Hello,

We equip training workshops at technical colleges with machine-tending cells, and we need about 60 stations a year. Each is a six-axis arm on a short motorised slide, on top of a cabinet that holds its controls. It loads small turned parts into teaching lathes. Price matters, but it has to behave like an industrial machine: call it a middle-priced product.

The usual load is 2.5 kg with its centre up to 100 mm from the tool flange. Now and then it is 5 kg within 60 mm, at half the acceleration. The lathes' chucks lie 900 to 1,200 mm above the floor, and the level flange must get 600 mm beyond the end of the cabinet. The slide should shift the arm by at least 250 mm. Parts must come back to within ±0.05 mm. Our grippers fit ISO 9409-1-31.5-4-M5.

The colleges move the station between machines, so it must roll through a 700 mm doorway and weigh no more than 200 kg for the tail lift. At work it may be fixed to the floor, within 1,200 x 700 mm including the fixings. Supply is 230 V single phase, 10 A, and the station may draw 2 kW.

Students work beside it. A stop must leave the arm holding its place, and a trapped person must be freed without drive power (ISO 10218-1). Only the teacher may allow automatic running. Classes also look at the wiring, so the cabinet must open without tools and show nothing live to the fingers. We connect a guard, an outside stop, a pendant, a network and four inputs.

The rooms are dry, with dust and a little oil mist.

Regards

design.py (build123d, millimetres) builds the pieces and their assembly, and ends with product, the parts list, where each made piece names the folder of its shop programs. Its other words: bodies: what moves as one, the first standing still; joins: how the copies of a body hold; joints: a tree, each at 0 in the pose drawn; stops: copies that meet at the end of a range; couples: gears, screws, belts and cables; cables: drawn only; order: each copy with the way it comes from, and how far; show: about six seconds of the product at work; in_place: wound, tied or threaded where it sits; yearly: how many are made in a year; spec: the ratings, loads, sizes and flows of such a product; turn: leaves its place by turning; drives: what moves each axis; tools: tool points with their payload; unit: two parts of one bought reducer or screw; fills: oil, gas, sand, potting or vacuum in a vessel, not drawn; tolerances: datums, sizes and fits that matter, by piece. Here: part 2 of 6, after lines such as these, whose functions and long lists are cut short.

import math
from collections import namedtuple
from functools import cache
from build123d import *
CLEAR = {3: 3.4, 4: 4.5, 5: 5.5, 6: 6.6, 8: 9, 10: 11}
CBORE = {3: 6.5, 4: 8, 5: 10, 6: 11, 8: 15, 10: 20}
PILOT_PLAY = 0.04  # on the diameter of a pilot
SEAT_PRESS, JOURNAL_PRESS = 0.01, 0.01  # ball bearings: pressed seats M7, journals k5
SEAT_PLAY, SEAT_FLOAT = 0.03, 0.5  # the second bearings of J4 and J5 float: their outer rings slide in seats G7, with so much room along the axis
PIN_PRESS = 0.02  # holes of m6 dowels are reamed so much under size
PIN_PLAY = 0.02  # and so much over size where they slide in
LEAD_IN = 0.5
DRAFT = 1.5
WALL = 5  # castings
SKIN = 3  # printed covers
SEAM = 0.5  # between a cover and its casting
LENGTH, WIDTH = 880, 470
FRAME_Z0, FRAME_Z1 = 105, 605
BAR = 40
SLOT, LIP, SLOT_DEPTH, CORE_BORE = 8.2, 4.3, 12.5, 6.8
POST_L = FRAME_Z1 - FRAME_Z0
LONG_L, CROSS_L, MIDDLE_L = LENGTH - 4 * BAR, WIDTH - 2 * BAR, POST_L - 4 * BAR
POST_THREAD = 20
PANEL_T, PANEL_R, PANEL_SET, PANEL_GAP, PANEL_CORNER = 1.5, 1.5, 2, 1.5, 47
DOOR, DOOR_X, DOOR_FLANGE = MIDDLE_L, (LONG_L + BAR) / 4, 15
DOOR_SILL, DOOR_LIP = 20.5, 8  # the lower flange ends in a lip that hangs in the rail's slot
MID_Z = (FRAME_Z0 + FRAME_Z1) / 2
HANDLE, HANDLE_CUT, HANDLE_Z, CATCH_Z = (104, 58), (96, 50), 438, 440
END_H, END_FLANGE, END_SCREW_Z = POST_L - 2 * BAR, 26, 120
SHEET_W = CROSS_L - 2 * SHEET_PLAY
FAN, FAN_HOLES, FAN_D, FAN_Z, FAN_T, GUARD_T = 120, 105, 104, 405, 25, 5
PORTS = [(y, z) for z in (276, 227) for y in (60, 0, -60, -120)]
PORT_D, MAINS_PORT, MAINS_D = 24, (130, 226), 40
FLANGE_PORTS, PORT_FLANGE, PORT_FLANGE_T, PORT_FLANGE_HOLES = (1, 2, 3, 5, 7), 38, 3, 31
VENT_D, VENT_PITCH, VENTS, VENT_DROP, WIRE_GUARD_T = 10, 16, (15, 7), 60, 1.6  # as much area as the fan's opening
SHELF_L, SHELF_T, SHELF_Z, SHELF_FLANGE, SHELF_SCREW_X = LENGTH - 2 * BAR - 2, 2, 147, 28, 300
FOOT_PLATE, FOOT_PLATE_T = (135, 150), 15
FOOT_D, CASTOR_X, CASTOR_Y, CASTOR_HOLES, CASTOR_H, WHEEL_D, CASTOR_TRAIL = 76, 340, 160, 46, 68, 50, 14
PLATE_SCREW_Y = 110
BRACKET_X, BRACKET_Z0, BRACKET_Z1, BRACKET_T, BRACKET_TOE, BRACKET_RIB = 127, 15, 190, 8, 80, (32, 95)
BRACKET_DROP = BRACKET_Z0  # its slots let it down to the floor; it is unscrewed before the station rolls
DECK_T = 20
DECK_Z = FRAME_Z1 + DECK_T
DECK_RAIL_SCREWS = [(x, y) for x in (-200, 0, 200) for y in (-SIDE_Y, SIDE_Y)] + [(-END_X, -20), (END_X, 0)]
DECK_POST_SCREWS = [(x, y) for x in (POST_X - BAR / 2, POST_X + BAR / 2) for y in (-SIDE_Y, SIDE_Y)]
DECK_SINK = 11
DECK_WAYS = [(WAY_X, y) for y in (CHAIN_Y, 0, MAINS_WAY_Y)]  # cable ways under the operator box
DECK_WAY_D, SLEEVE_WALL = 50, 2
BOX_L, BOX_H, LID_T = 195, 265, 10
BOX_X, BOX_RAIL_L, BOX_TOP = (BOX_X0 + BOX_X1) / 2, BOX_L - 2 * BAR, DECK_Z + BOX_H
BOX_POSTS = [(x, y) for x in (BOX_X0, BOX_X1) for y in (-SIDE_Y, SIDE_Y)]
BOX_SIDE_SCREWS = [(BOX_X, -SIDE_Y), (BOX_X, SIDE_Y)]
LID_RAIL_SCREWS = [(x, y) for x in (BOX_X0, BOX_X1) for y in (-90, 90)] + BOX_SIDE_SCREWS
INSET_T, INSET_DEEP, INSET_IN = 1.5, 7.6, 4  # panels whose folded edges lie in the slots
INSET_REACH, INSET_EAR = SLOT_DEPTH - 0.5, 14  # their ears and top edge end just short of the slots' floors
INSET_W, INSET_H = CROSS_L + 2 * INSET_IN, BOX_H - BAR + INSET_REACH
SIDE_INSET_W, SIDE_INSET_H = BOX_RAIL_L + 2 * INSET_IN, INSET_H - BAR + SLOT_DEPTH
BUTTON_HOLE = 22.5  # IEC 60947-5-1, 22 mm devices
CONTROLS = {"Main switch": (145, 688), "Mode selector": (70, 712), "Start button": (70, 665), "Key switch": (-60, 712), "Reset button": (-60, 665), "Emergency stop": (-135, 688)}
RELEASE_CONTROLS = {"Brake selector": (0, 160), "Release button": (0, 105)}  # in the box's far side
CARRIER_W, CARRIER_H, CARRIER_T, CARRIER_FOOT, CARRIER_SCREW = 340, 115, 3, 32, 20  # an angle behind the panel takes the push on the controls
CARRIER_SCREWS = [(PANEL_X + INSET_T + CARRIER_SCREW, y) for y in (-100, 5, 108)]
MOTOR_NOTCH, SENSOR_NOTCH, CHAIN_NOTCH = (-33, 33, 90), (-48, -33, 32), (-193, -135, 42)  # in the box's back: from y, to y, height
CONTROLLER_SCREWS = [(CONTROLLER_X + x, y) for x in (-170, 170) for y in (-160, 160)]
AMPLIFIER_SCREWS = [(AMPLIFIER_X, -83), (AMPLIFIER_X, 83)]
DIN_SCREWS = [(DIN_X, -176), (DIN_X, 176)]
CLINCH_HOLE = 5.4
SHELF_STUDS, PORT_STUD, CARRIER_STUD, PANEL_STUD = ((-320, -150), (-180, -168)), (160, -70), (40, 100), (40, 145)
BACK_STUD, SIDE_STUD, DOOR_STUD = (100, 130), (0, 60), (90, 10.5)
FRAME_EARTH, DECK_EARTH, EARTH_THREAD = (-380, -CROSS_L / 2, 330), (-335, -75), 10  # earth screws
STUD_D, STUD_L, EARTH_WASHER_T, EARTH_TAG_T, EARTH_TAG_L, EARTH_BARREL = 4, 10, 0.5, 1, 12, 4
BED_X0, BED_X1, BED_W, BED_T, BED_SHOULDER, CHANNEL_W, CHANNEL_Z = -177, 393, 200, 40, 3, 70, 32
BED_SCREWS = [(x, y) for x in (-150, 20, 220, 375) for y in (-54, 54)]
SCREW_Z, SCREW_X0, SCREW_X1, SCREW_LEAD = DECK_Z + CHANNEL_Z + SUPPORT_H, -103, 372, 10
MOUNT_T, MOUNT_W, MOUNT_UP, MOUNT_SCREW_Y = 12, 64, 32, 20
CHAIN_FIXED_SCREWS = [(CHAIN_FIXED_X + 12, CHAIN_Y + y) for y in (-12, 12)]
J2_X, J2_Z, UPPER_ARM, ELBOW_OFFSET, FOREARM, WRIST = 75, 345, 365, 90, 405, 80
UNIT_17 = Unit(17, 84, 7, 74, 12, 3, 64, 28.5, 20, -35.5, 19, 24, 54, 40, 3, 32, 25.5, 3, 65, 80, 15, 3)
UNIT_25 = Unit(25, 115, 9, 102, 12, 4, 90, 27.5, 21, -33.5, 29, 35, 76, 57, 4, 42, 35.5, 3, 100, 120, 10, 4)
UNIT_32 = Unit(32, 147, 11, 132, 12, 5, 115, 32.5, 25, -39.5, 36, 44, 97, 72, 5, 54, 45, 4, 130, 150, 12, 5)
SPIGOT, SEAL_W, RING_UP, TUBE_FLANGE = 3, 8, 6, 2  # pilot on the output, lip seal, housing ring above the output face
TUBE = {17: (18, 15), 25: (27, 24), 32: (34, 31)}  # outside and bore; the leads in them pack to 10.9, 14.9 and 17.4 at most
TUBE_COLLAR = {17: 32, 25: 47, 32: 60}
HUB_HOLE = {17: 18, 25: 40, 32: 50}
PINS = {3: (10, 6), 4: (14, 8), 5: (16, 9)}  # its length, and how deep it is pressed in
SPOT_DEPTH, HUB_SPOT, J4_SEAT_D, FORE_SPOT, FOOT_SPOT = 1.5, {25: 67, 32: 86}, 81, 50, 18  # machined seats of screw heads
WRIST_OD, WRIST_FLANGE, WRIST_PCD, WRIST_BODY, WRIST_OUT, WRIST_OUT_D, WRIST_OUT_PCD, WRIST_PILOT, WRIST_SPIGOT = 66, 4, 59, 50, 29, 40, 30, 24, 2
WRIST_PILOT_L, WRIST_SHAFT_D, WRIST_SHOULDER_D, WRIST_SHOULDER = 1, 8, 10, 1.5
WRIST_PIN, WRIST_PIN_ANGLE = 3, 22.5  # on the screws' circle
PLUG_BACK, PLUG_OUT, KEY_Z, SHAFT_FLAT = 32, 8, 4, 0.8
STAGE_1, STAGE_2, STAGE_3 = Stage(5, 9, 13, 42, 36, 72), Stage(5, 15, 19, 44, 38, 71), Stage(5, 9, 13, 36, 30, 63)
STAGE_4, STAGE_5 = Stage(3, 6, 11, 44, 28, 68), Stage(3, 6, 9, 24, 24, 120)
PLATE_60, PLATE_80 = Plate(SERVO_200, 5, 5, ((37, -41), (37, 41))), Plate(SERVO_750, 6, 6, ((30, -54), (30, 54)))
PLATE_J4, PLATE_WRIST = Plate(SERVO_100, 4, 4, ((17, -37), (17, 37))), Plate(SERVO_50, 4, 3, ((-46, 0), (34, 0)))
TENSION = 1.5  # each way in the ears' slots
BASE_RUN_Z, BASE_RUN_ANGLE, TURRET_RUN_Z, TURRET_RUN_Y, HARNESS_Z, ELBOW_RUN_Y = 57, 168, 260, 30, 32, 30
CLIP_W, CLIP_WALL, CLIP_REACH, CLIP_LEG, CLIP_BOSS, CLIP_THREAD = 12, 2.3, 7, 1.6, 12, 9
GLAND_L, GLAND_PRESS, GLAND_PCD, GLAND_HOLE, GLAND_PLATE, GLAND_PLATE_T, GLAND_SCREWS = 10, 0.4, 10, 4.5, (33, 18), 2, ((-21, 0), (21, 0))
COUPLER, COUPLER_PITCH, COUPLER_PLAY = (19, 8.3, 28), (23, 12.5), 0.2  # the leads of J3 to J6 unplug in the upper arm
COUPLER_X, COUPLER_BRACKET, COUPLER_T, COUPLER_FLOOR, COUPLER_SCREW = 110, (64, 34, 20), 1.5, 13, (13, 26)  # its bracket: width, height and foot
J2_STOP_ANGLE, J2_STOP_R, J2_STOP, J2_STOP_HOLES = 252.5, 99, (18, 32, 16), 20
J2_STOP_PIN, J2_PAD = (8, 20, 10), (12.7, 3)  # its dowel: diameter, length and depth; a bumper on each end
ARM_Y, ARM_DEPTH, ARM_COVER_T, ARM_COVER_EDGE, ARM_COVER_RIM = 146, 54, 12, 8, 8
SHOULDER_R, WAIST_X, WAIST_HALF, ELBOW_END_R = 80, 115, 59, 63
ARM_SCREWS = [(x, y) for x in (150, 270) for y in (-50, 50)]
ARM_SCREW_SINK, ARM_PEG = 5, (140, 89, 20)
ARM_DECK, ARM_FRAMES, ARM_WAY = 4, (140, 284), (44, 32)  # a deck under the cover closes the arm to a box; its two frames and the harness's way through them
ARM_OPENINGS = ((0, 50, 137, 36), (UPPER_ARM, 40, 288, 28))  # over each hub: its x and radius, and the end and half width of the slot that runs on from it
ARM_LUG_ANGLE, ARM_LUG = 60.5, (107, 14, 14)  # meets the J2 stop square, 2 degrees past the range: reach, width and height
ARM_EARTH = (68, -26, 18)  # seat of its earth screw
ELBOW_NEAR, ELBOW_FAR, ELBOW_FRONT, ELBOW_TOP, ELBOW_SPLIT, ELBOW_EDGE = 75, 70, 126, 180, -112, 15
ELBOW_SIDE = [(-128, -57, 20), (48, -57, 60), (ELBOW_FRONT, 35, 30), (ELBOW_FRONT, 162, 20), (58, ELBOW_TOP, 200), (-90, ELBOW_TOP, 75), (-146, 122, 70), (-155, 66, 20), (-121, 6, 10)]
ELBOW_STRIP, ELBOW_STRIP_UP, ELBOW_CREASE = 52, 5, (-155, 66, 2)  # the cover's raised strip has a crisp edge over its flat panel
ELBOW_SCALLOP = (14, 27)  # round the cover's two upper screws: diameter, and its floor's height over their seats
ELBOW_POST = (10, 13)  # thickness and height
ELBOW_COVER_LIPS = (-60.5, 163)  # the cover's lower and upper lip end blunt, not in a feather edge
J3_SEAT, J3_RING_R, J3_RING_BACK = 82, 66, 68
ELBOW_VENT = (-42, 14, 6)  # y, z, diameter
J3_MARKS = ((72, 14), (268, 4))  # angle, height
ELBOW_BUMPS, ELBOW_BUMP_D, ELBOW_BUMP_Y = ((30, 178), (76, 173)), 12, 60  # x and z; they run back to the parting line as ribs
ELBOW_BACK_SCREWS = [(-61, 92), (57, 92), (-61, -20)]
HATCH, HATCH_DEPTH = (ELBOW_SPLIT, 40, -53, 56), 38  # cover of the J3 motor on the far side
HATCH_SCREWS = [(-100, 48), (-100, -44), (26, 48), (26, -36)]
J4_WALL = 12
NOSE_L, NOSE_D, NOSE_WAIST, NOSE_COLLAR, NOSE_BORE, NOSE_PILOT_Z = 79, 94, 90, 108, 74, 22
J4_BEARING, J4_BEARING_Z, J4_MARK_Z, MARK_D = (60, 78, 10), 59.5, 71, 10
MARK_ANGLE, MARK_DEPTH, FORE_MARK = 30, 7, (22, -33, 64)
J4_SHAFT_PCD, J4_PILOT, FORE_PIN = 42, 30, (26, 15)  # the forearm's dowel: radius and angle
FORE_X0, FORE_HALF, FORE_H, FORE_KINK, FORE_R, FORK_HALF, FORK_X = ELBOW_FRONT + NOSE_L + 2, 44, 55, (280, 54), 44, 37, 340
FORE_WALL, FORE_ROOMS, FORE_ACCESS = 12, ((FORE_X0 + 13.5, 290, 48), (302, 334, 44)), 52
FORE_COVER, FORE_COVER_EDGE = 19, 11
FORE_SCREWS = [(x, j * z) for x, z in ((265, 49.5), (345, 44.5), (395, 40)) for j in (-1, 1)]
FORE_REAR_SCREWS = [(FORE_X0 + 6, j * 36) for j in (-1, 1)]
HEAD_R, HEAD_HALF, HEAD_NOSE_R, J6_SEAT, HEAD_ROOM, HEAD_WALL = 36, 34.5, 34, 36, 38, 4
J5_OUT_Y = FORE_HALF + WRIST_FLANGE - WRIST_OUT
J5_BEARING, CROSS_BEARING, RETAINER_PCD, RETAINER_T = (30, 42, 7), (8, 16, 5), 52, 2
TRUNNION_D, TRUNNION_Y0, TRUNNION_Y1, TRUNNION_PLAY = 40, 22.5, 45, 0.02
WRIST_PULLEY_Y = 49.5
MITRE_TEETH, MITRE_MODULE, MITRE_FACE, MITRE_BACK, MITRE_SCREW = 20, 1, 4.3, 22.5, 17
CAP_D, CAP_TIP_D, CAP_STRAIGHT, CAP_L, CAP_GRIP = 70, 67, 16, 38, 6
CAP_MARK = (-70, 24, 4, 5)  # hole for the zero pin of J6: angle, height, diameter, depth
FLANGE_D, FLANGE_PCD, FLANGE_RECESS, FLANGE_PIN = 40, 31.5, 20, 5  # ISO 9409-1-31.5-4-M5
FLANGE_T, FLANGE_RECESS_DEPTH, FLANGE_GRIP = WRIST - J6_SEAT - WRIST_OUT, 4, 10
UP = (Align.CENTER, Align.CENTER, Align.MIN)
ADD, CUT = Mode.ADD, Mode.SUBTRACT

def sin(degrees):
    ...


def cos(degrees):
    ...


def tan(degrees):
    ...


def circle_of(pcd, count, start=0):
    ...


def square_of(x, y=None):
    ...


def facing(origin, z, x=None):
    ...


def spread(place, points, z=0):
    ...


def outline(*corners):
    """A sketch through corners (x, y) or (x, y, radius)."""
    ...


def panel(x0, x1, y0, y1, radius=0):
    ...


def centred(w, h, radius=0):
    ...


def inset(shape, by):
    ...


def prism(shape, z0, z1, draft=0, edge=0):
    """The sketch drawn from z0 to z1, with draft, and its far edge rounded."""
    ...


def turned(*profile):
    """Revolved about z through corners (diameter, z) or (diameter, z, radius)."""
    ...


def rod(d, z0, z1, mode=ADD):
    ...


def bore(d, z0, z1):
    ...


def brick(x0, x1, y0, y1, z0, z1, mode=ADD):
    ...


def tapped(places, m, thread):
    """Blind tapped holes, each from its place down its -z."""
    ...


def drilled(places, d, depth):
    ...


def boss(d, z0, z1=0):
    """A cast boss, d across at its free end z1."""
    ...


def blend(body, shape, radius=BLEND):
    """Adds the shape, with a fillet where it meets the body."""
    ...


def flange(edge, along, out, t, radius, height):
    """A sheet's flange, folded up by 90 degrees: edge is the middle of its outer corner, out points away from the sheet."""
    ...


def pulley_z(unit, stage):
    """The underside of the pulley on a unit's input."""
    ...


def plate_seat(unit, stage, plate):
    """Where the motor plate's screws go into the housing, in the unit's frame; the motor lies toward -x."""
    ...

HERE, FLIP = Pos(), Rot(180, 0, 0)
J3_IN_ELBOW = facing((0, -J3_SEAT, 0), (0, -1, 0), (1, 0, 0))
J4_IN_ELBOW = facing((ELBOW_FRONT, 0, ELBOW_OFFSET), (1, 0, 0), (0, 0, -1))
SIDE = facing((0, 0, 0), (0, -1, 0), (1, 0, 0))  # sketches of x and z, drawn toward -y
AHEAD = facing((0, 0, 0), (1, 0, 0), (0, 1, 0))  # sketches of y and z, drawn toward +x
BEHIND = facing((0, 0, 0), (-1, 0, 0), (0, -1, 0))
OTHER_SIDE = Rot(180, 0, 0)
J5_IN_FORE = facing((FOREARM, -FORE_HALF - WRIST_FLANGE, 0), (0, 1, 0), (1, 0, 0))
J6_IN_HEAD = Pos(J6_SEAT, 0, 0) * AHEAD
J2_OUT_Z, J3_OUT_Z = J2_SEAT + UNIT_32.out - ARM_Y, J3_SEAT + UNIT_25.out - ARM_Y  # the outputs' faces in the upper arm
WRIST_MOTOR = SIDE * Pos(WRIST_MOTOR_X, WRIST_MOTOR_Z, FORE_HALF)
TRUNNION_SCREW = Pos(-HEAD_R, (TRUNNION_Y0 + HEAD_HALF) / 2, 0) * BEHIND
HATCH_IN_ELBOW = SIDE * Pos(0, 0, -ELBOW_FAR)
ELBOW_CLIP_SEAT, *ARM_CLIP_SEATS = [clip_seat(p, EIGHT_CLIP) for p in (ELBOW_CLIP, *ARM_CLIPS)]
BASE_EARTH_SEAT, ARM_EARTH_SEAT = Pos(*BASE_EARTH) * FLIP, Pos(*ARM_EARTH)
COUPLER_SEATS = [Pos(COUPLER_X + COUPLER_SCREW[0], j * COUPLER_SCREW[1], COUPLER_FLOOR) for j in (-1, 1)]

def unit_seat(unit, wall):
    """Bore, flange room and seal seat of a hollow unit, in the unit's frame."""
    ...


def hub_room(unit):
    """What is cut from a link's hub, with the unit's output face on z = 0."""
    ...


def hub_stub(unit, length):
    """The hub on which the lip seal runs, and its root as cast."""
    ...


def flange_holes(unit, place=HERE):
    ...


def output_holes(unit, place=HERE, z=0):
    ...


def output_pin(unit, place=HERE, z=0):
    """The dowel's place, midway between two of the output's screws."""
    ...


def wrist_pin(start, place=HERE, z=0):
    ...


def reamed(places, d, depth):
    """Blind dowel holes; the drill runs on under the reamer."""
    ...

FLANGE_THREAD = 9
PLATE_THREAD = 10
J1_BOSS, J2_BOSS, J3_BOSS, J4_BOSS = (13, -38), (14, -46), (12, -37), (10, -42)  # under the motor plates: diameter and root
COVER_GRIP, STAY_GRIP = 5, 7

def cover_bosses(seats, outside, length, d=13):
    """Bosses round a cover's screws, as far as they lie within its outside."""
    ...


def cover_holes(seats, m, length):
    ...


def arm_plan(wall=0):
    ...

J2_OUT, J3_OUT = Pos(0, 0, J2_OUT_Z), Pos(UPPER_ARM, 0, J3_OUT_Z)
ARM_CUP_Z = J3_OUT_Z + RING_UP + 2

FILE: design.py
@cache
def arm_outside():
    with BuildPart() as body:
        add(prism(arm_plan(), ARM_DEPTH, 0, DRAFT, 5))
        blend(body, Pos(UPPER_ARM, 0, 0) * turned((0, ARM_CUP_Z), (2 * ELBOW_END_R - 6, ARM_CUP_Z, 3), (2 * ELBOW_END_R - 3.8, 10), (0, 10)))
        angle, r, d = ARM_PEG
        add(Rot(0, 0, angle) * prism(panel(SHOULDER_R - 12, r + d / 2, -d / 2, d / 2, 8), ARM_DEPTH, ARM_DEPTH - 22, DRAFT, 4))  # zero mark of J2
        reach, width, high = ARM_LUG
        face = J2_STOP[1] / 2 + J2_PAD[1]
        for way in (-1, 1):
            lug = outline((70, -way * face), (reach, -way * face, 2), (reach, -way * (face + width), 6), (reach - 28, -way * (face + width + 28)))
            add(Rot(0, 0, way * ARM_LUG_ANGLE) * prism(lug, high, 0, DRAFT))
    return body.part


def arm_openings():
    with BuildSketch() as openings:
        for x, r, end, half in ARM_OPENINGS:
            with Locations((x, 0)):
                Circle(r)
            add(panel(*sorted((x, end)), -half, half, 12))
    return openings.sketch


@cache
def arm_room():
    with BuildPart() as room:
        add(prism(arm_plan(WALL), ARM_DEPTH - ARM_DECK, WALL, DRAFT, 3))
        with Locations((UPPER_ARM, 0, 0)):
            add(turned((0, J3_OUT_Z + UNIT_25.grip + SPOT_DEPTH), (84, J3_OUT_Z + UNIT_25.grip + SPOT_DEPTH, 3), (2 * ELBOW_END_R - 18, ARM_CUP_Z + 10, 4), (2 * ELBOW_END_R - 15.5, 12), (0, 12)))
        add(prism(arm_openings(), ARM_DEPTH - ARM_DECK, ARM_DEPTH))
        frame = panel(-70, 70, 0, ARM_DEPTH) - Pos(0, HARNESS_Z - 3) * centred(*ARM_WAY, 12)
        for x in ARM_FRAMES:
            add(AHEAD * prism(frame, x - 2, x + 2), mode=CUT)
        with Locations(*ARM_CLIP_SEATS):
            add(boss(CLIP_BOSS, -21), mode=CUT)
        with Locations(*COUPLER_SEATS):
            add(boss(CLIP_BOSS, -10), mode=CUT)
        with Locations(ARM_EARTH_SEAT):
            add(boss(CLIP_BOSS, -ARM_EARTH[2]), mode=CUT)
        for x, y in ARM_SCREWS:
            add(prism(panel(x - 7.5, x + 7.5, *sorted((y - math.copysign(7.5, y), y + math.copysign(20, y))), 6), 0, ARM_DEPTH + 1, DRAFT), mode=CUT)
    return room.part


def make_upper_arm():
    with BuildPart() as arm:
        add(arm_outside())
        add(J2_OUT * hub_stub(UNIT_32, 10))
        add(J3_OUT * hub_stub(UNIT_25, 10))
        add(arm_room(), mode=CUT)
        for place, unit in ((J2_OUT, UNIT_32), (J3_OUT, UNIT_25)):
            add(place * hub_room(unit), mode=CUT)
            drilled(output_holes(unit, place, unit.grip), CLEAR[unit.out_m], unit.grip)
            drilled([output_pin(unit, place, unit.grip)], unit.pin - PIN_PRESS, unit.grip)
        bore(HUB_SPOT[32], J2_OUT_Z + UNIT_32.grip, WALL + 1)
        with Locations(J3_OUT):
            bore(HUB_SPOT[25], UNIT_25.grip, 25)
        with Locations(*ARM_SCREWS):
            bore(CLEAR[4], 0, ARM_DEPTH)
            bore(CBORE[4], 0, ARM_SCREW_SINK)
        tapped(ARM_CLIP_SEATS, 5, CLIP_THREAD)
        tapped(COUPLER_SEATS, 4, 8)
        tapped([ARM_EARTH_SEAT], 4, EARTH_THREAD)
    return arm.part


def arm_cover_pocket():
    """Leaves a rim, which is wider along the screws."""
    r0, r1, half = SHOULDER_R - ARM_COVER_RIM, ELBOW_END_R - ARM_COVER_RIM, ARM_SCREWS[1][1] - 6
    with BuildSketch() as pocket:
        Circle(r0)
        with Locations((UPPER_ARM, 0)):
            Circle(r1)
        add(panel(0, UPPER_ARM, -half, half))
        fillet([v for v in pocket.vertices() if abs(abs(v.Y) - half) < 0.01], 40)
    return pocket.sketch


def make_arm_cover():
    with BuildPart() as cover:
        add(prism(arm_plan(), 0, ARM_COVER_T, edge=ARM_COVER_EDGE))
        extrude(arm_cover_pocket(), ARM_COVER_T - SKIN, mode=CUT)
        tapped(spread(FLIP, ARM_SCREWS), 4, 7)
    return cover.part


@cache
def elbow_skin(wall):
    side = inset(outline(*ELBOW_SIDE), wall)
    with BuildPart() as body:
        with Locations(SIDE):
            add(prism(side, 0, ELBOW_NEAR - wall, DRAFT, ELBOW_EDGE - wall))
            add(prism(side, 0, wall - ELBOW_FAR, DRAFT, ELBOW_EDGE - wall))
    return body.part


J3_RING_TOP = UNIT_25.out + RING_UP
J3_WALL = J3_SEAT - J3_RING_BACK
ELBOW_PLATE_SEATS = [J3_IN_ELBOW * p * FLIP for p in plate_seat(UNIT_25, STAGE_3, PLATE_60)]
J4_PLATE_SEATS = [J4_IN_ELBOW * p * FLIP for p in plate_seat(UNIT_17, STAGE_4, PLATE_J4)]
ELBOW_COVER_SEATS = [Pos(ELBOW_SPLIT, y, z) * BEHIND for y, z in ELBOW_BACK_SCREWS]
HATCH_SEATS = [p * FLIP for p in spread(HATCH_IN_ELBOW, HATCH_SCREWS)]


def hatch_plan(wall=0, back=0):
    x0, x1, z0, z1 = HATCH
    return inset(outline((x0 - back, z0, 12), (x1, z0, 24), (x1, z1, 14), (x0 - back, z1, 12)), wall)


@cache
def elbow_outside():
    with BuildPart() as body:
        add(elbow_skin(0))
        blend(body, J3_IN_ELBOW * turned((0, -30), (2 * J3_RING_R + 3, -30, 6), (2 * J3_RING_R, J3_RING_TOP), (0, J3_RING_TOP)))
        with Locations(J3_IN_ELBOW):
            for angle, high in J3_MARKS:  # zero marks of J3
                add(Rot(0, 0, angle) * prism(panel(J3_RING_R - 6, J3_RING_R + high + 1, -11, 11, 4), -16, J3_RING_TOP - 7, DRAFT, 2))
        add(SIDE * prism(hatch_plan(-0.6), -45, -ELBOW_FAR, DRAFT))  # seat of the motor cover
        with Locations(J4_IN_ELBOW):
            rod(NOSE_D + 4, -8, 0)
        with Locations(*spread(SIDE, ELBOW_BUMPS)):  # pads for the user's fittings
            add(turned((0, 0), (ELBOW_BUMP_D, 0), (ELBOW_BUMP_D - 2 * ELBOW_BUMP_Y * tan(DRAFT), ELBOW_BUMP_Y, 3), (0, ELBOW_BUMP_Y)))
    return body.part


@cache
def elbow_room():
    with BuildPart() as room:
        add(elbow_skin(WALL))
        add(SIDE * prism(hatch_plan(7, 30), -30, -ELBOW_FAR - 10))
        with Locations(J3_IN_ELBOW):
            rod(UNIT_25.od + 3, -J3_WALL, 0, CUT)
        with Locations(J4_IN_ELBOW):
            rod(NOSE_D, -J4_WALL - SPOT_DEPTH, 0, CUT)
        for y, z in ELBOW_BACK_SCREWS:
            add(Pos(ELBOW_SPLIT - 4, 0, 0) * AHEAD * prism(panel(*sorted((y - math.copysign(7, y), y + math.copysign(20, y))), z - 7, z + 7, 6), 0, 20), mode=CUT)
        for x, z in HATCH_SCREWS:
            add(SIDE * prism(panel(x - 7, x + 7, *sorted((z - math.copysign(7, z), z + math.copysign(24, z))), 6), 16 - ELBOW_FAR, -ELBOW_FAR - 11), mode=CUT)
        x, y, z = ELBOW_CLIP_SEAT.position  # a post on the far wall carries the harness's clip
        add(SIDE * prism(panel(x, x + ELBOW_POST[0], z - ELBOW_POST[1] / 2, z + ELBOW_POST[1] / 2, 2), 6 - y, 2 - ELBOW_FAR), mode=CUT)
    return room.part


def make_elbow():
    with BuildPart() as elbow:
        add(elbow_outside())
        add(elbow_room(), mode=CUT)
        brick(-200, ELBOW_SPLIT, -150, 150, -100, 250, CUT)
        with Locations(*ELBOW_PLATE_SEATS):
            add(boss(*J3_BOSS))
        with Locations(*J4_PLATE_SEATS):
            add(boss(*J4_BOSS))
        add(J3_IN_ELBOW * unit_seat(UNIT_25, J3_WALL), mode=CUT)
        with Locations(J4_IN_ELBOW):
            add(turned((0, 0), (UNIT_17.body + PILOT_PLAY + 2 * LEAD_IN, 0), (UNIT_17.body + PILOT_PLAY, -LEAD_IN), (UNIT_17.body + PILOT_PLAY, -J4_WALL), (0, -J4_WALL)), mode=CUT)
            bore(J4_SEAT_D, -J4_WALL, -J4_WALL - SPOT_DEPTH)
        drilled(flange_holes(UNIT_17, J4_IN_ELBOW), CLEAR[3], J4_WALL)
        tapped(flange_holes(UNIT_25, J3_IN_ELBOW), 4, FLANGE_THREAD)
        tapped(ELBOW_PLATE_SEATS, 5, PLATE_THREAD)
        tapped(J4_PLATE_SEATS + ELBOW_COVER_SEATS + HATCH_SEATS, 4, 9)
        drilled([ELBOW_CLIP_SEAT], 5, ELBOW_POST[0])
    return elbow.part


def make_elbow_cover():
    strip = inset(outline(*[ELBOW_CREASE if c[:2] == ELBOW_CREASE[:2] else c for c in ELBOW_SIDE]), -ELBOW_STRIP_UP)
    wide, floor = ELBOW_SCALLOP
    with BuildPart() as outside:
        add(elbow_skin(0))
        with Locations(SIDE):
            add(prism(strip, 0, ELBOW_STRIP, edge=6))
            add(prism(strip, 0, -ELBOW_STRIP, edge=6))
    with BuildPart() as cover:
        add(outside.part)
        add(elbow_skin(SKIN), mode=CUT)
        add(SIDE * prism(inset(strip, SKIN), SKIN - ELBOW_STRIP + 1, ELBOW_STRIP - SKIN - 1), mode=CUT)
        brick(-200, ELBOW_SPLIT, -150, 150, *ELBOW_COVER_LIPS, Mode.INTERSECT)
        add(cover_bosses(ELBOW_COVER_SEATS[2:], elbow_skin(1), 60))
        add(cover_bosses(ELBOW_COVER_SEATS[:2], elbow_skin(1), 60, wide + 5))
        with Locations(*ELBOW_COVER_SEATS[:2]):
            bore(wide, floor, 70)
        cover_holes(ELBOW_COVER_SEATS, 4, 70)
        y, z, d = ELBOW_VENT
        drilled([Pos(ELBOW_SPLIT - 30, y, z) * BEHIND], d, 25)
    return cover.part


def make_motor_cover():
    with BuildPart() as cover:
        add(prism(hatch_plan(), 0, -HATCH_DEPTH, edge=10))
        add(prism(hatch_plan(SKIN), 0, SKIN - HATCH_DEPTH, edge=7), mode=CUT)
        seats = [p * FLIP for p in spread(HERE, HATCH_SCREWS)]
        add(cover_bosses(seats, prism(hatch_plan(1), 0, 1 - HATCH_DEPTH, edge=9), HATCH_DEPTH))
        cover_holes(seats, 4, HATCH_DEPTH)
    return cover.part


NOSE_PROFILE = [(NOSE_D, SEAM), (NOSE_D, 20), (NOSE_WAIST, 28), (NOSE_WAIST, 44), (NOSE_COLLAR, 62), (NOSE_COLLAR, NOSE_L - 2), (NOSE_COLLAR - 4, NOSE_L)]
NOSE_SEAL_Z, NOSE_SEAT, NOSE_SEAT_Z = NOSE_L - SEAL_W - 1, J4_BEARING[1] + SEAT_PLAY, J4_BEARING_Z - SEAT_FLOAT
NOSE_MARK = Rot(0, 0, MARK_ANGLE) * facing((-NOSE_COLLAR / 2, 0, J4_MARK_Z), (-1, 0, 0))


def make_j4_nose():
    u = UNIT_17
    with BuildPart() as nose:
        add(turned(*NOSE_PROFILE, (u.seal + 2 * LEAD_IN, NOSE_L), (u.seal, NOSE_L - LEAD_IN), (u.seal, NOSE_SEAL_Z), (NOSE_SEAT + 0.6, NOSE_SEAL_Z), (NOSE_SEAT, NOSE_SEAL_Z - 1),
                   (NOSE_SEAT, NOSE_SEAT_Z), (NOSE_BORE, NOSE_SEAT_Z), (NOSE_BORE, NOSE_PILOT_Z), (u.body + PILOT_PLAY, NOSE_PILOT_Z), (u.body + PILOT_PLAY, u.flange + LEAD_IN), (u.body + PILOT_PLAY + 2 * LEAD_IN, u.flange),
                   (u.od + 1, u.flange), (u.od + 1, SEAM)))
        tapped([p * Pos(0, 0, u.flange) * FLIP for p in flange_holes(u)], 3, 8)
        drilled([NOSE_MARK], MARK_D - PIN_PRESS, MARK_DEPTH + 1)
    return nose.part


J4_SHAFT_L = FORE_X0 - ELBOW_FRONT - UNIT_17.out
J4_SHOULDER, J4_JOURNAL = J4_BEARING_Z + J4_BEARING[2] - UNIT_17.out, J4_BEARING[0] + JOURNAL_PRESS
J4_TAIL_D = J4_BEARING[0] - 0.5  # the bearing goes on over the reducer's end, up to the seal's track
J4_SHAFT_HOLES = circle_of(J4_SHAFT_PCD, 6, 30)
FORE_PIN_AT = Rot(0, 0, FORE_PIN[1]) * Pos(FORE_PIN[0], 0)
PIN_SOCKET = 5  # depth of the forearm's blind hole, which slides over its dowel


def make_j4_shaft():
    u, end, pilot, start = UNIT_17, J4_SHAFT_L, J4_PILOT - PILOT_PLAY, J4_SHOULDER - J4_BEARING[2]
    with BuildPart() as shaft:
        add(turned((HUB_HOLE[17], -SPIGOT), (J4_TAIL_D, -SPIGOT), (J4_TAIL_D, start - 2), (J4_JOURNAL, start - 1), (J4_JOURNAL, J4_SHOULDER), (u.hub, J4_SHOULDER), (u.hub, end - 1), (u.hub - 1, end), (pilot, end),
                   (pilot, end + SPIGOT - LEAD_IN), (pilot - 2 * LEAD_IN, end + SPIGOT), (HUB_HOLE[17] + 1, end + SPIGOT), (HUB_HOLE[17], end + SPIGOT - 0.5)))
        add(hub_room(u), mode=CUT)
        drilled(output_holes(u, z=end), CLEAR[3], end)
        drilled(output_holes(u, z=end), CBORE[3], end - u.grip)
        tapped(spread(HERE, J4_SHAFT_HOLES, end), 4, 10)
        reamed([output_pin(u) * FLIP], u.pin - PIN_PRESS, PINS[u.pin][1])
        reamed([FORE_PIN_AT * Pos(0, 0, end)], u.pin - PIN_PRESS, PINS[u.pin][1])
    return shaft.part


def fore_plan(wall=0):
    x, z = FORE_KINK
    a = math.degrees(math.atan2(z, x - FOREARM) - math.acos(FORE_R / math.hypot(x - FOREARM, z)))
    tip = (FOREARM + FORE_R * cos(a), FORE_R * sin(a))
    with BuildSketch() as plan:
        with BuildLine():
            Polyline(tip, (x, z), (FORE_X0, FORE_H), (FORE_X0, -FORE_H), (x, -z), (tip[0], -tip[1]))
            ThreePointArc((tip[0], -tip[1]), (FOREARM + FORE_R, 0), tip)
        make_face()
        fillet(plan.vertices().group_by(Axis.X)[1], 300)
        fillet(plan.vertices().group_by(Axis.X)[0], 14)
    return inset(plan.sketch, wall)


FORE_BACK = Pos(FORE_X0, 0, 0) * facing((0, 0, 0), (1, 0, 0), (0, 0, -1))
FORE_SIDE_SEATS = spread(SIDE, FORE_SCREWS, FORE_HALF) + spread(WRIST_MOTOR, PLATE_WRIST.ears) + spread(SIDE, FORE_REAR_SCREWS, FORE_HALF)
J5_SEATS = [J5_IN_FORE * Pos(x, y, WRIST_FLANGE) * FLIP for x, y in circle_of(WRIST_PCD, 6)]
RETAINER = facing((FOREARM, FORE_HALF, 0), (0, 1, 0), (1, 0, 0))
RETAINER_HOLES = circle_of(RETAINER_PCD, 4, 0)
CHEEK_SEAT, J5_BEARING_Y = J5_BEARING[1] + SEAT_PLAY, FORK_HALF - SEAT_FLOAT


@cache
def fore_outside(half=FORE_HALF):
    gap = panel(FORK_X, FOREARM + 80, -FORK_HALF, FORK_HALF, 4)
    with BuildPart() as body:
        add(SIDE * prism(fore_plan(), -half, half))
        with Locations((FORE_X0 + FORE_MARK[0], FORE_MARK[1], 0)):
            add(boss(12, FORE_H - 3, FORE_MARK[2]))  # zero mark of J4
        for way in (-1, 1):
            add(prism(inset(gap, -60 * tan(1)), way * 60, 0, 1), mode=CUT)
    return body.part


@cache
def fore_room(half=FORE_HALF):
    with BuildPart() as room:
        for x0, x1, z in FORE_ROOMS:
            add(SIDE * prism(panel(x0, x1, -z, z, 6), -half, half))
        with Locations(*spread(SIDE, FORE_SCREWS[:2])):
            rod(10, -half, half, CUT)
        with Locations(FORE_BACK):
            rod(FORE_ACCESS, 60, FORK_X - FORE_X0 + 3)  # way for the driver to the J4 screws
    return room.part


def make_forearm():
    with BuildPart() as fore:
        add(fore_outside())
        add(fore_room(), mode=CUT)
        with Locations(FORE_BACK):
            add(turned((0, 0), (J4_PILOT + 2 * LEAD_IN, 0), (J4_PILOT, LEAD_IN), (J4_PILOT, FORE_WALL), (0, FORE_WALL)), mode=CUT)
            bore(FORE_SPOT, FORE_WALL, FORE_WALL + SPOT_DEPTH)
        drilled(spread(FORE_BACK, J4_SHAFT_HOLES, FORE_WALL), CLEAR[4], FORE_WALL)
        drilled(spread(FORE_BACK, GLAND_SCREWS, FORE_WALL), 3, FORE_WALL)
        reamed([FORE_BACK * FORE_PIN_AT * FLIP], UNIT_17.pin + PIN_PLAY, PIN_SOCKET)
        for side, d in ((HERE, WRIST_BODY + PILOT_PLAY), (OTHER_SIDE, CHEEK_SEAT)):
            with Locations(side * SIDE * Pos(FOREARM, 0, FORE_HALF)):
                add(turned((0, 0), (d + 2 * LEAD_IN, 0), (d, -LEAD_IN), (d, -9), (0, -9)), mode=CUT)
            tapped([side * p for p in FORE_SIDE_SEATS[:2] + FORE_SIDE_SEATS[6:]], 3, 7)
            drilled([side * p for p in FORE_SIDE_SEATS[2:6]], 3, 8)
        drilled(J5_SEATS + spread(RETAINER, RETAINER_HOLES), 3, 8)
    return fore.part

@cache
def make_forearm_cover():
    with BuildPart() as cover:
        add(prism(fore_plan(), 0, FORE_COVER, edge=FORE_COVER_EDGE))
        add(prism(fore_plan(SKIN), 0, FORE_COVER - SKIN, edge=FORE_COVER_EDGE - SKIN), mode=CUT)
        seats = spread(HERE, FORE_SCREWS + FORE_REAR_SCREWS)
        with BuildPart() as bosses:
            with Locations(*seats):
                rod(11, 0, FORE_COVER)
            add(prism(fore_plan(1), 0, FORE_COVER - 1, edge=FORE_COVER_EDGE - 1), mode=Mode.INTERSECT)
        for x, z in FORE_SCREWS:  # scallops for the screws' heads
            add(prism(panel(x - 3.5, x + 3.5, *sorted((z - math.copysign(3.5, z), z + math.copysign(12, z))), 3.4), COVER_GRIP, FORE_COVER), mode=CUT)
        for x, z in FORE_REAR_SCREWS:
            add(prism(panel(x - 12, x + 3.5, z - 3.5, z + 3.5, 3.4), COVER_GRIP, FORE_COVER), mode=CUT)
        drilled(spread(HERE, FORE_SCREWS + FORE_REAR_SCREWS, COVER_GRIP), CLEAR[3], COVER_GRIP)
    return cover.part


J5_OUT_HOLES, J6_OUT_HOLES = circle_of(WRIST_OUT_PCD, 4, 45), circle_of(WRIST_OUT_PCD, 4)[1:]
ACROSS = facing((0, 0, 0), (0, 1, 0), (1, 0, 0))
HEAD_RECESS, HEAD_FLOOR = WRIST_BODY + 2, HEAD_WALL - J5_OUT_Y
HEAD_DATUM_D = 10  # reamed with the trunnion's seat; the reducer's pilot is bored true to it


@cache
def head_outside(more=0):
    with BuildPart() as body:
        with Locations(SIDE):
            rod(2 * HEAD_R, -HEAD_HALF - more, HEAD_HALF + more)
        with Locations(AHEAD):
            rod(2 * HEAD_NOSE_R, 0, J6_SEAT + more)
    return body.part


def make_wrist_head():
    pilot, near = WRIST_OUT_D + TRUNNION_PLAY, -J5_OUT_Y
    with BuildPart() as head:
        add(head_outside())
        with Locations(ACROSS):
            add(turned((0, -HEAD_HALF), (HEAD_RECESS, -HEAD_HALF), (HEAD_RECESS, near - WRIST_SPIGOT), (pilot + 2 * LEAD_IN, near - WRIST_SPIGOT), (pilot, near - WRIST_SPIGOT + LEAD_IN), (pilot, near), (0, near)), mode=CUT)
            add(turned((0, HEAD_FLOOR), (HEAD_ROOM, HEAD_FLOOR), (HEAD_ROOM, TRUNNION_Y0), (TRUNNION_D, TRUNNION_Y0), (TRUNNION_D, HEAD_HALF - LEAD_IN), (TRUNNION_D + 2 * LEAD_IN, HEAD_HALF), (0, HEAD_HALF)), mode=CUT)
        drilled(spread(ACROSS, J5_OUT_HOLES, HEAD_FLOOR), CLEAR[4], HEAD_WALL)
        drilled([wrist_pin(45, ACROSS, HEAD_FLOOR)], WRIST_PIN - PIN_PRESS, HEAD_WALL)
        drilled([ACROSS * Pos(0, 0, HEAD_FLOOR)], HEAD_DATUM_D, HEAD_WALL)
        with Locations(J6_IN_HEAD):
            add(turned((0, 0), (WRIST_PILOT + PILOT_PLAY + 2 * LEAD_IN, 0), (WRIST_PILOT + PILOT_PLAY, -LEAD_IN), (WRIST_PILOT + PILOT_PLAY, -J6_SEAT + 8), (0, -J6_SEAT + 8)), mode=CUT)
        tapped(spread(J6_IN_HEAD, circle_of(WRIST_PCD, 6, 30)), 3, 7)
        drilled([TRUNNION_SCREW], 4, HEAD_R - TRUNNION_D / 2 + 1)
    return head.part


CAP_MARK_AT = Rot(0, 0, CAP_MARK[0]) * Pos(CAP_D / 2, 0, CAP_MARK[1]) * AHEAD


def make_wrist_cap():
    with BuildPart() as cap:
        add(turned((WRIST_OD + 0.4, SEAM), (CAP_D, SEAM), (CAP_D, CAP_STRAIGHT), (CAP_TIP_D, CAP_L - 4), (CAP_TIP_D - 8, CAP_L), (WRIST_BODY + 0.2, CAP_L), (WRIST_BODY + 0.2, WRIST_FLANGE), (WRIST_OD + 0.4, WRIST_FLANGE)))
        holes = spread(HERE, circle_of(WRIST_PCD, 6, 30), CAP_L)
        drilled(holes, CLEAR[3], CAP_L - WRIST_FLANGE)
        drilled(holes, 6, CAP_L - WRIST_FLANGE - CAP_GRIP)
        drilled([CAP_MARK_AT], *CAP_MARK[2:])
    return cap.part


FLANGE_HOLES = circle_of(FLANGE_PCD, 4, 45)
FLANGE_SKIRT = 44


def make_tool_flange():
    t, pilot = FLANGE_T, WRIST_OUT_D + PILOT_PLAY
    with BuildPart() as disc:
        add(turned((0, 0), (pilot, 0), (pilot, LEAD_IN - WRIST_SPIGOT), (pilot + 2 * LEAD_IN, -WRIST_SPIGOT), (FLANGE_SKIRT, -WRIST_SPIGOT), (FLANGE_SKIRT, 3), (FLANGE_D, 5), (FLANGE_D, t - LEAD_IN),
                   (FLANGE_D - 2 * LEAD_IN, t), (FLANGE_RECESS + 2 * LEAD_IN, t), (FLANGE_RECESS, t - LEAD_IN), (FLANGE_RECESS, t - FLANGE_RECESS_DEPTH), (0, t - FLANGE_RECESS_DEPTH)))
        tapped(spread(HERE, FLANGE_HOLES, t), 5, 8)
        drilled(spread(HERE, J6_OUT_HOLES, t), CLEAR[4], t)
        drilled(spread(HERE, J6_OUT_HOLES, t), 7.5, t - FLANGE_GRIP)
        drilled([Pos(FLANGE_PCD / 2, 0, t)], FLANGE_PIN, t)
        reamed([wrist_pin(0) * FLIP], WRIST_PIN - PIN_PRESS, PINS[WRIST_PIN][1])
    return disc.part


TRUNNION_SEAT, TRUNNION_JOURNAL = CROSS_BEARING[1] - SEAT_PRESS, J5_BEARING[0] + JOURNAL_PRESS


def make_trunnion():
    d, y0, y1, seat, journal, w = TRUNNION_D - TRUNNION_PLAY, TRUNNION_Y0, TRUNNION_Y1, TRUNNION_SEAT, TRUNNION_JOURNAL, CROSS_BEARING[2]
    hole = CROSS_BEARING[1] - 2
    return turned((seat, y0), (d - 1, y0), (d, y0 + 1), (d, HEAD_HALF), (journal + 3, HEAD_HALF), (journal + 3, J5_BEARING_Y), (journal, J5_BEARING_Y), (journal, y1 - LEAD_IN),
                  (journal - 2 * LEAD_IN, y1), (seat, y1), (seat, y1 - w), (hole, y1 - w), (hole, y0 + w), (seat, y0 + w))


CROSS_Y0, CROSS_Y1, CROSS_COLLAR = 9, WRIST_PULLEY_Y + STAGE_5.width, 10.5
CROSS_FLATS = ((CROSS_Y0, 20), (WRIST_PULLEY_Y + 2, CROSS_Y1))


def make_cross_shaft():
    d = CROSS_BEARING[0]
    with BuildPart() as shaft:
        add(turned((0, CROSS_Y0), (d - 1, CROSS_Y0), (d, CROSS_Y0 + LEAD_IN), (d, TRUNNION_Y1), (CROSS_COLLAR, TRUNNION_Y1), (CROSS_COLLAR, WRIST_PULLEY_Y), (d, WRIST_PULLEY_Y),
                   (d, CROSS_Y1 - LEAD_IN), (d - 1, CROSS_Y1), (0, CROSS_Y1)))
        for y0, y1 in CROSS_FLATS:
            brick(d / 2 - SHAFT_FLAT, d, -d, d, y0, y1, CUT)
    return shaft.part


MITRE_SPACER = (WRIST_SHAFT_D + 0.1, 11, J6_SEAT - WRIST_SHOULDER - MITRE_BACK)


def make_mitre_spacer():
    """Sets the mesh: it stands between the shoulder of J6's input shaft and the gear's hub"""
    bore_d, d, length = MITRE_SPACER
    with BuildPart() as spacer:
        rod(d, 0, length)
        bore(bore_d, 0, length)
    return spacer.part


COUPLER_HOLES = [(x, HARNESS_Z - COUPLER_FLOOR + y) for x, y in square_of(*COUPLER_PITCH)]
COUPLER_CUT = (COUPLER[0] + COUPLER_PLAY, COUPLER[1] + COUPLER_PLAY)


def make_coupler_bracket():
    (w, h, foot), t = COUPLER_BRACKET, COUPLER_T
    with BuildPart() as angle:
        extrude(panel(-w / 2, w / 2, 2 * t, h), t)
        flange((0, 0, 0), w, (0, -1, 0), t, t, foot)
        with Locations(*COUPLER_HOLES):
            Box(*COUPLER_CUT, 2 * t, mode=CUT)
        drilled([facing((j * COUPLER_SCREW[1], t, COUPLER_SCREW[0]), (0, 1, 0)) for j in (-1, 1)], CLEAR[4], t)
    return angle.part


def make_gland_plate():
    with BuildPart() as plate:
        with BuildSketch():
            Circle(GLAND_PLATE[0] / 2)
            SlotCenterToCenter(math.dist(*GLAND_SCREWS), 7)
        extrude(amount=GLAND_PLATE_T)
        bore(GLAND_PLATE[1], 0, GLAND_PLATE_T)
        drilled(spread(HERE, GLAND_SCREWS, GLAND_PLATE_T), CLEAR[3], GLAND_PLATE_T)
    return plate.part


def make_bearing_retainer():
    with BuildPart() as ring:
        rod(RETAINER_PCD + 10, 0, RETAINER_T)
        bore(J5_BEARING[1] - 3, 0, RETAINER_T)
        drilled(spread(HERE, RETAINER_HOLES, RETAINER_T), CLEAR[3], RETAINER_T)
    return ring.part


def tube_profile(unit, stage):
    (d, hole), end, collar = TUBE[unit.size], pulley_z(unit, stage) - 6 - unit.out, TUBE_COLLAR[unit.size]
    return [(hole + 1.5, end), (d, end), (d, 0), (collar, 0), (collar, TUBE_FLANGE), (hole + 2, TUBE_FLANGE), (hole, TUBE_FLANGE - 1), (hole, end + 0.75)]


@cache
def make_cable_tube(unit, stage):
    """Lines the spinning input shaft; its collar is trapped under the link."""
    return turned(*tube_profile(unit, stage))


def plate_plan(plate):
    half, r = plate.servo.flange / 2 + 0.5, plate.m + 2
    with BuildSketch() as plan:
        add(panel(-half, half, -half, half, 3))
        for x, y in plate.ears:
            if y:
                add(panel(x - r - TENSION - 14, x + r + TENSION, *sorted((math.copysign(half - 12, y), y + math.copysign(r, y))), r - 1))
            else:
                add(panel(*sorted((0, x + math.copysign(r + TENSION - 1, x))), -r - 3, r + 3, r - 1))
        Circle((plate.servo.pilot + 0.2) / 2, mode=CUT)
        with Locations(*plate.ears):
            SlotCenterToCenter(2 * TENSION, CLEAR[plate.m], mode=CUT)
    return plan.sketch


@cache
def make_motor_plate(plate):
    with BuildPart() as part:
        extrude(plate_plan(plate), plate.t)
        drilled(spread(HERE, circle_of(plate.servo.pcd, 4, 45), plate.t), plate.servo.m, plate.t)
    return part.part


# ---------------------------------------------------------------- cabinet and operator box

def slot_section(at, turn):
    half = [(SLOT / 2, -1), (SLOT / 2, LIP), (10, LIP), (10, 8), (5.6, SLOT_DEPTH)]
    return Pos(*at) * Rot(0, 0, turn) * outline(*half, *[(-u, d) for u, d in half[::-1]])


@cache
def profile_section(cells):
    """Profile 40 x 40 or 80 x 40, slot 8, long side along x."""
    w, h = cells * BAR / 2, BAR / 2
    cores = [(BAR * (k - (cells - 1) / 2), 0) for k in range(cells)]
    with BuildSketch() as section:
        add(outline((2 - w, -h), (w - 2, -h), (w, 2 - h), (w, h - 2), (w - 2, h), (2 - w, h), (-w, h - 2), (-w, 2 - h)))
        for at, turn in [((x, -h), 0) for x, _ in cores] + [((x, h), 180) for x, _ in cores] + [((w, 0), 90), ((-w, 0), -90)]:
            add(slot_section(at, turn), mode=CUT)
        with Locations(*cores):
            Circle(CORE_BORE / 2, mode=CUT)
        with Locations(*square_of(2 * w - 10, 2 * h - 10)):
            Rectangle(5, 5, mode=CUT)
        if cells == 2:
            half = [(7.5, -17.5), (7.5, -10.6), (12.5, -5.6), (12.5, 5.6), (7.5, 10.6), (7.5, 17.5)]
            add(outline(*half, *[(-x, y) for x, y in half[::-1]]), mode=CUT)
    return section.sketch


def profile(cells, length, threads=False):
    with BuildPart() as bar:
        extrude(profile_section(cells), length / 2, both=True)
        if threads:
            with Locations(*[(BAR * (k - (cells - 1) / 2), 0) for k in range(cells)]):
                for way in (-1, 1):
                    bore(8, way * length / 2, way * (length / 2 - POST_THREAD))
    return bar.part


@cache
def make_corner_post():
    return profile(2, POST_L, threads=True)


@cache
def make_long_rail():
    return profile(2, LONG_L)


@cache
def make_cross_rail():
    return profile(1, CROSS_L)


@cache
def make_middle_post():
    return profile(1, MIDDLE_L)


@cache
def make_box_post():
    return profile(1, BOX_H, threads=True)


@cache
def make_box_rail():
    return profile(1, BOX_RAIL_L)


def cornered(w, h, flange_on):
    """The face of a panel w x h between profiles: its corners clear the brackets, and it ends at the bends on the sides named."""
    bend = PANEL_T + PANEL_R
    x, y = w / 2 - PANEL_GAP, h / 2 - PANEL_GAP
    cx, cy = w / 2 - PANEL_CORNER + PANEL_GAP, h / 2 - PANEL_CORNER + PANEL_GAP
    if flange_on == "sides":
        x, cy = w / 2 - bend, h / 2 - PANEL_CORNER + bend
    else:
        y, cx = h / 2 - bend, w / 2 - PANEL_CORNER + bend
    return [(-cx, -y), (cx, -y), (x, -cy), (x, cy), (cx, y), (-cx, y), (-x, cy), (-x, -cy)]


DOOR_H = DOOR - PANEL_GAP
DOOR_Z = MID_Z - PANEL_GAP / 2  # it stands on its lower flange
DOOR_FACE, END_FACE = cornered(DOOR, DOOR_H, "ends"), cornered(SHEET_W, END_H, "sides")
DOOR_STUD_AT = facing((DOOR_STUD[0], -DOOR_H / 2, DOOR_STUD[1]), (0, 1, 0), (0, 0, 1))


@cache
def make_door():
    t, wide, foot = PANEL_T, 2 * DOOR_FACE[1][0], -DOOR_H / 2
    with BuildPart() as lip:
        flange((0, 0, 0), wide, (0, 1, 0), t, PANEL_R, DOOR_LIP)
    with BuildPart() as door:
        extrude(outline(*DOOR_FACE), t)
        flange((0, -foot, 0), wide, (0, 1, 0), t, PANEL_R, DOOR_FLANGE)
        flange((0, foot, 0), wide, (0, -1, 0), t, PANEL_R, DOOR_SILL - t - PANEL_R)
        add(facing((0, foot + t, DOOR_SILL), (0, -1, 0), (1, 0, 0)) * lip.part)
        drilled([DOOR_STUD_AT * Pos(0, 0, t)], STUD_D, t)
        with Locations((0, HANDLE_Z - DOOR_Z)):
            Box(*HANDLE_CUT, 10, mode=CUT)
    return door.part


def end_panel(holes):
    with BuildPart() as sheet:
        extrude(outline(*END_FACE), PANEL_T)
        for way in (-1, 1):
            flange((way * SHEET_W / 2, 0, 0), 2 * END_FACE[3][1], (way, 0, 0), PANEL_T, PANEL_R, END_FLANGE)
            drilled([facing((way * SHEET_W / 2, y, BAR / 2 - PANEL_SET), (way, 0, 0)) for y in (-END_SCREW_Z, END_SCREW_Z)], CLEAR[5], PANEL_T)
        for x, y, d in holes:
            drilled([Pos(x, y, PANEL_T)], d, PANEL_T)
    return sheet.part


PORT_SCREWS = [(PORTS[k][0] + y, PORTS[k][1] - MID_Z + z) for k in FLANGE_PORTS for y, z in square_of(PORT_FLANGE_HOLES)]
PORT_HOLES = [(0, FAN_Z - MID_Z, FAN_D), (MAINS_PORT[0], MAINS_PORT[1] - MID_Z, MAINS_D + 0.4), (*PORT_STUD, STUD_D)] + [(y, z - MID_Z, PORT_D + 0.4) for y, z in PORTS] + [
    (y, FAN_Z - MID_Z + z, CLEAR[4]) for y, z in square_of(FAN_HOLES)] + [(*at, CLEAR[3]) for at in PORT_SCREWS]
VENT_HOLES = [(*PORT_STUD, STUD_D)] + [(p.position.X, p.position.Y - VENT_DROP, VENT_D) for p in GridLocations(VENT_PITCH, VENT_PITCH, *VENTS)]  # the fan's air leaves here


def make_port_panel():
    return end_panel(PORT_HOLES)


def make_end_panel():
    return end_panel(VENT_HOLES)


SHELF_CLINCHES = CONTROLLER_SCREWS + AMPLIFIER_SCREWS + DIN_SCREWS
SHELF_SCREW_Z = FRAME_Z0 + 1.5 * BAR


def make_shelf():
    with BuildPart() as shelf:
        half = SHEET_W / 2 - 2 * SHELF_T
        extrude(panel(-SHELF_L / 2, SHELF_L / 2, -half, half), SHELF_T)
        for way in (-1, 1):
            flange((0, way * SHEET_W / 2, 0), SHELF_L, (0, way, 0), SHELF_T, SHELF_T, SHELF_FLANGE)
            drilled([facing((x, way * SHEET_W / 2, SHELF_SCREW_Z - SHELF_Z), (0, way, 0)) for x in (-SHELF_SCREW_X, SHELF_SCREW_X)], CLEAR[5], SHELF_T)
        drilled(spread(HERE, SHELF_CLINCHES, SHELF_T), CLINCH_HOLE, SHELF_T)
        drilled(spread(HERE, SHELF_STUDS, SHELF_T), STUD_D, SHELF_T)
    return shelf.part


def inset_side(w, h):
    """One side's edge from the bottom up: an ear, the root of the fold between its reliefs, and an ear."""
    ear, root = w / 2 - INSET_IN + INSET_REACH, w / 2 - 2 * INSET_T
    low = [(ear, 0), (ear, INSET_EAR), (root - 1, INSET_EAR), (root - 1, INSET_EAR + 2), (root, INSET_EAR + 2)]
    return low + [(x, h - z) for x, z in low[::-1]]


def inset_face(w, h, notches=()):
    side = inset_side(w, h)
    steps = [p for y0, y1, z in sorted(notches) for p in ((y0, 0), (y0, z), (y1, z), (y1, 0))]
    return [p for p in steps if steps.count(p) == 1] + side + [(-x, z) for x, z in side[::-1]]


def inset_panel(w, h, holes=(), notches=()):
    with BuildPart() as sheet:
        extrude(outline(*inset_face(w, h, notches)), INSET_T)
        for way in (-1, 1):
            flange((way * w / 2, h / 2, 0), h - 2 * INSET_EAR - 4, (way, 0, 0), INSET_T, INSET_T, INSET_DEEP)
        for x, y, d in holes:
            drilled([Pos(x, y, INSET_T)], d, INSET_T)
    return sheet.part


CONTROL_HOLES = [(y, z - DECK_Z, BUTTON_HOLE) for y, z in CONTROLS.values()]
BACK_CUTS = [(-y1, -y0, z) for y0, y1, z in (MOTOR_NOTCH, SENSOR_NOTCH, CHAIN_NOTCH)]


def make_operator_panel():
    return inset_panel(INSET_W, INSET_H, CONTROL_HOLES + [(*PANEL_STUD, STUD_D)])


CARRIER_HOLES = CONTROL_HOLES + [(*CARRIER_STUD, STUD_D)]


def make_control_carrier():
    t = CARRIER_T
    with BuildPart() as angle:
        extrude(panel(-CARRIER_W / 2, CARRIER_W / 2, 2 * t, CARRIER_H), t)
        flange((0, 0, 0), CARRIER_W, (0, -1, 0), t, t, CARRIER_FOOT)
        for x, y, d in CARRIER_HOLES:
            drilled([Pos(x, y, t)], d, t)
        drilled([facing((y, t, CARRIER_SCREW), (0, 1, 0)) for _, y in CARRIER_SCREWS], CLEAR[5], t)
    return angle.part


def make_box_back():
    return inset_panel(INSET_W, INSET_H, [(*BACK_STUD, STUD_D)], BACK_CUTS)


def make_box_side():
    return inset_panel(SIDE_INSET_W, SIDE_INSET_H, [(*SIDE_STUD, STUD_D)])


RELEASE_HOLES = [(*SIDE_STUD, STUD_D)] + [(*at, BUTTON_HOLE) for at in RELEASE_CONTROLS.values()]


def make_release_panel():
    return inset_panel(SIDE_INSET_W, SIDE_INSET_H, RELEASE_HOLES)


LID_HOLES = [(x - BOX_X, y) for x, y in BOX_POSTS + LID_RAIL_SCREWS]
COUNTERSINK_8, SUNK = 18.2, 0.15  # ISO 10642; its head lies just under the face


def make_box_lid():
    with BuildPart() as lid:
        Box(BOX_L, WIDTH, LID_T, align=UP)
        with Locations(*spread(HERE, LID_HOLES, LID_T)):
            CounterSinkHole(CLEAR[8] / 2, COUNTERSINK_8 / 2, counter_sink_angle=90)
    return lid.part


DECK_UNDER_SCREWS = BOX_POSTS + BOX_SIDE_SCREWS


def make_deck():
    with BuildPart() as deck:
        Box(LENGTH, WIDTH, DECK_T, align=UP)
        with Locations(*DECK_RAIL_SCREWS, *DECK_POST_SCREWS):
            bore(CLEAR[8], 0, DECK_T)
            bore(CBORE[8], DECK_T - DECK_SINK, DECK_T)
        with Locations(*DECK_UNDER_SCREWS):
            bore(CLEAR[8], 0, DECK_T)
            bore(CBORE[8], 0, DECK_SINK)
        for places, d in ((BED_SCREWS, 8), (CHAIN_FIXED_SCREWS, 5), (DECK_WAYS, DECK_WAY_D)):
            drilled(spread(HERE, places, DECK_T), d, DECK_T)
        tapped(spread(HERE, CARRIER_SCREWS, DECK_T), 5, 11)
        tapped([Pos(*DECK_EARTH, DECK_T)], 4, EARTH_THREAD)
    return deck.part


# Holes of the foot plate, from the frame's corner inward: x, y, diameter, tapped
FOOT_PLATE_SUNK = [(BAR / 2, BAR / 2), (1.5 * BAR, BAR / 2)]  # on both faces, so that one plate serves left and right
FOOT_PLATE_HOLES = [(BAR, BAR / 2, 16, True), (BAR / 2, WIDTH / 2 - PLATE_SCREW_Y, CLEAR[8], False)] + [
    (LENGTH / 2 - CASTOR_X + x, WIDTH / 2 - CASTOR_Y + y, 6, True) for x, y in square_of(CASTOR_HOLES)]

FOOT_PLATE_SINKS = [Pos(x, y, 0) * face * Pos(0, 0, FOOT_PLATE_T / 2) for face in (HERE, FLIP) for x, y in FOOT_PLATE_SUNK]


@cache
def make_foot_plate():
    with BuildPart() as plate:
        brick(0, FOOT_PLATE[0], 0, FOOT_PLATE[1], -FOOT_PLATE_T / 2, FOOT_PLATE_T / 2)
        for x, y, d, _ in FOOT_PLATE_HOLES:
            drilled([Pos(x, y, FOOT_PLATE_T / 2)], d, FOOT_PLATE_T)
        with Locations(*FOOT_PLATE_SINKS):
            CounterSinkHole(CLEAR[8] / 2, COUNTERSINK_8 / 2, counter_sink_angle=90)
    return plate.part


BRACKET_HOLES = (FRAME_Z0 + BAR / 2, FRAME_Z0 + 1.5 * BAR)


def upright_plan():
    with BuildSketch() as plan:
        add(outline((-BAR / 2, BRACKET_Z0), (BAR / 2, BRACKET_Z0), (BAR / 2, BRACKET_Z1 + 2, 8), (-BAR / 2, BRACKET_Z1 + 2, 8)))
        with Locations(*[(0, z + BRACKET_DROP / 2) for z in BRACKET_HOLES]):
            SlotCenterToCenter(BRACKET_DROP, CLEAR[8], rotation=90, mode=CUT)
    return plan.sketch


def toe_plan():
    with BuildSketch() as plan:
        add(outline((-BAR / 2, BRACKET_T), (BAR / 2, BRACKET_T), (BAR / 2, BRACKET_TOE, 12), (-BAR / 2, BRACKET_TOE, 12)))
        with Locations((0, BRACKET_TOE - 19)):
            Circle(CLEAR[10] / 2, mode=CUT)  # M10 floor anchor
    return plan.sketch


def rib_plan():
    w, h = BRACKET_RIB
    return outline((0, 0), (w, 0), (w, 5), (4, h - 6), (0, h - 6))


@cache
def make_bracket_upright():
    return prism(upright_plan(), 0, BRACKET_T)


@cache
def make_bracket_toe():
    return prism(toe_plan(), 0, BRACKET_T)


@cache
def make_bracket_rib():
    return prism(rib_plan(), 0, BRACKET_T)


# ---------------------------------------------------------------- slide

BED_H = BED_T + BED_SHOULDER
MOUNT_HOLES = [(y, DECK_Z + 12 - SCREW_Z) for y in (-MOUNT_SCREW_Y, MOUNT_SCREW_Y)]
MOUNT_SEATS = [Pos(BED_X0, y, SCREW_Z - DECK_Z + z) * BEHIND for y, z in MOUNT_HOLES]
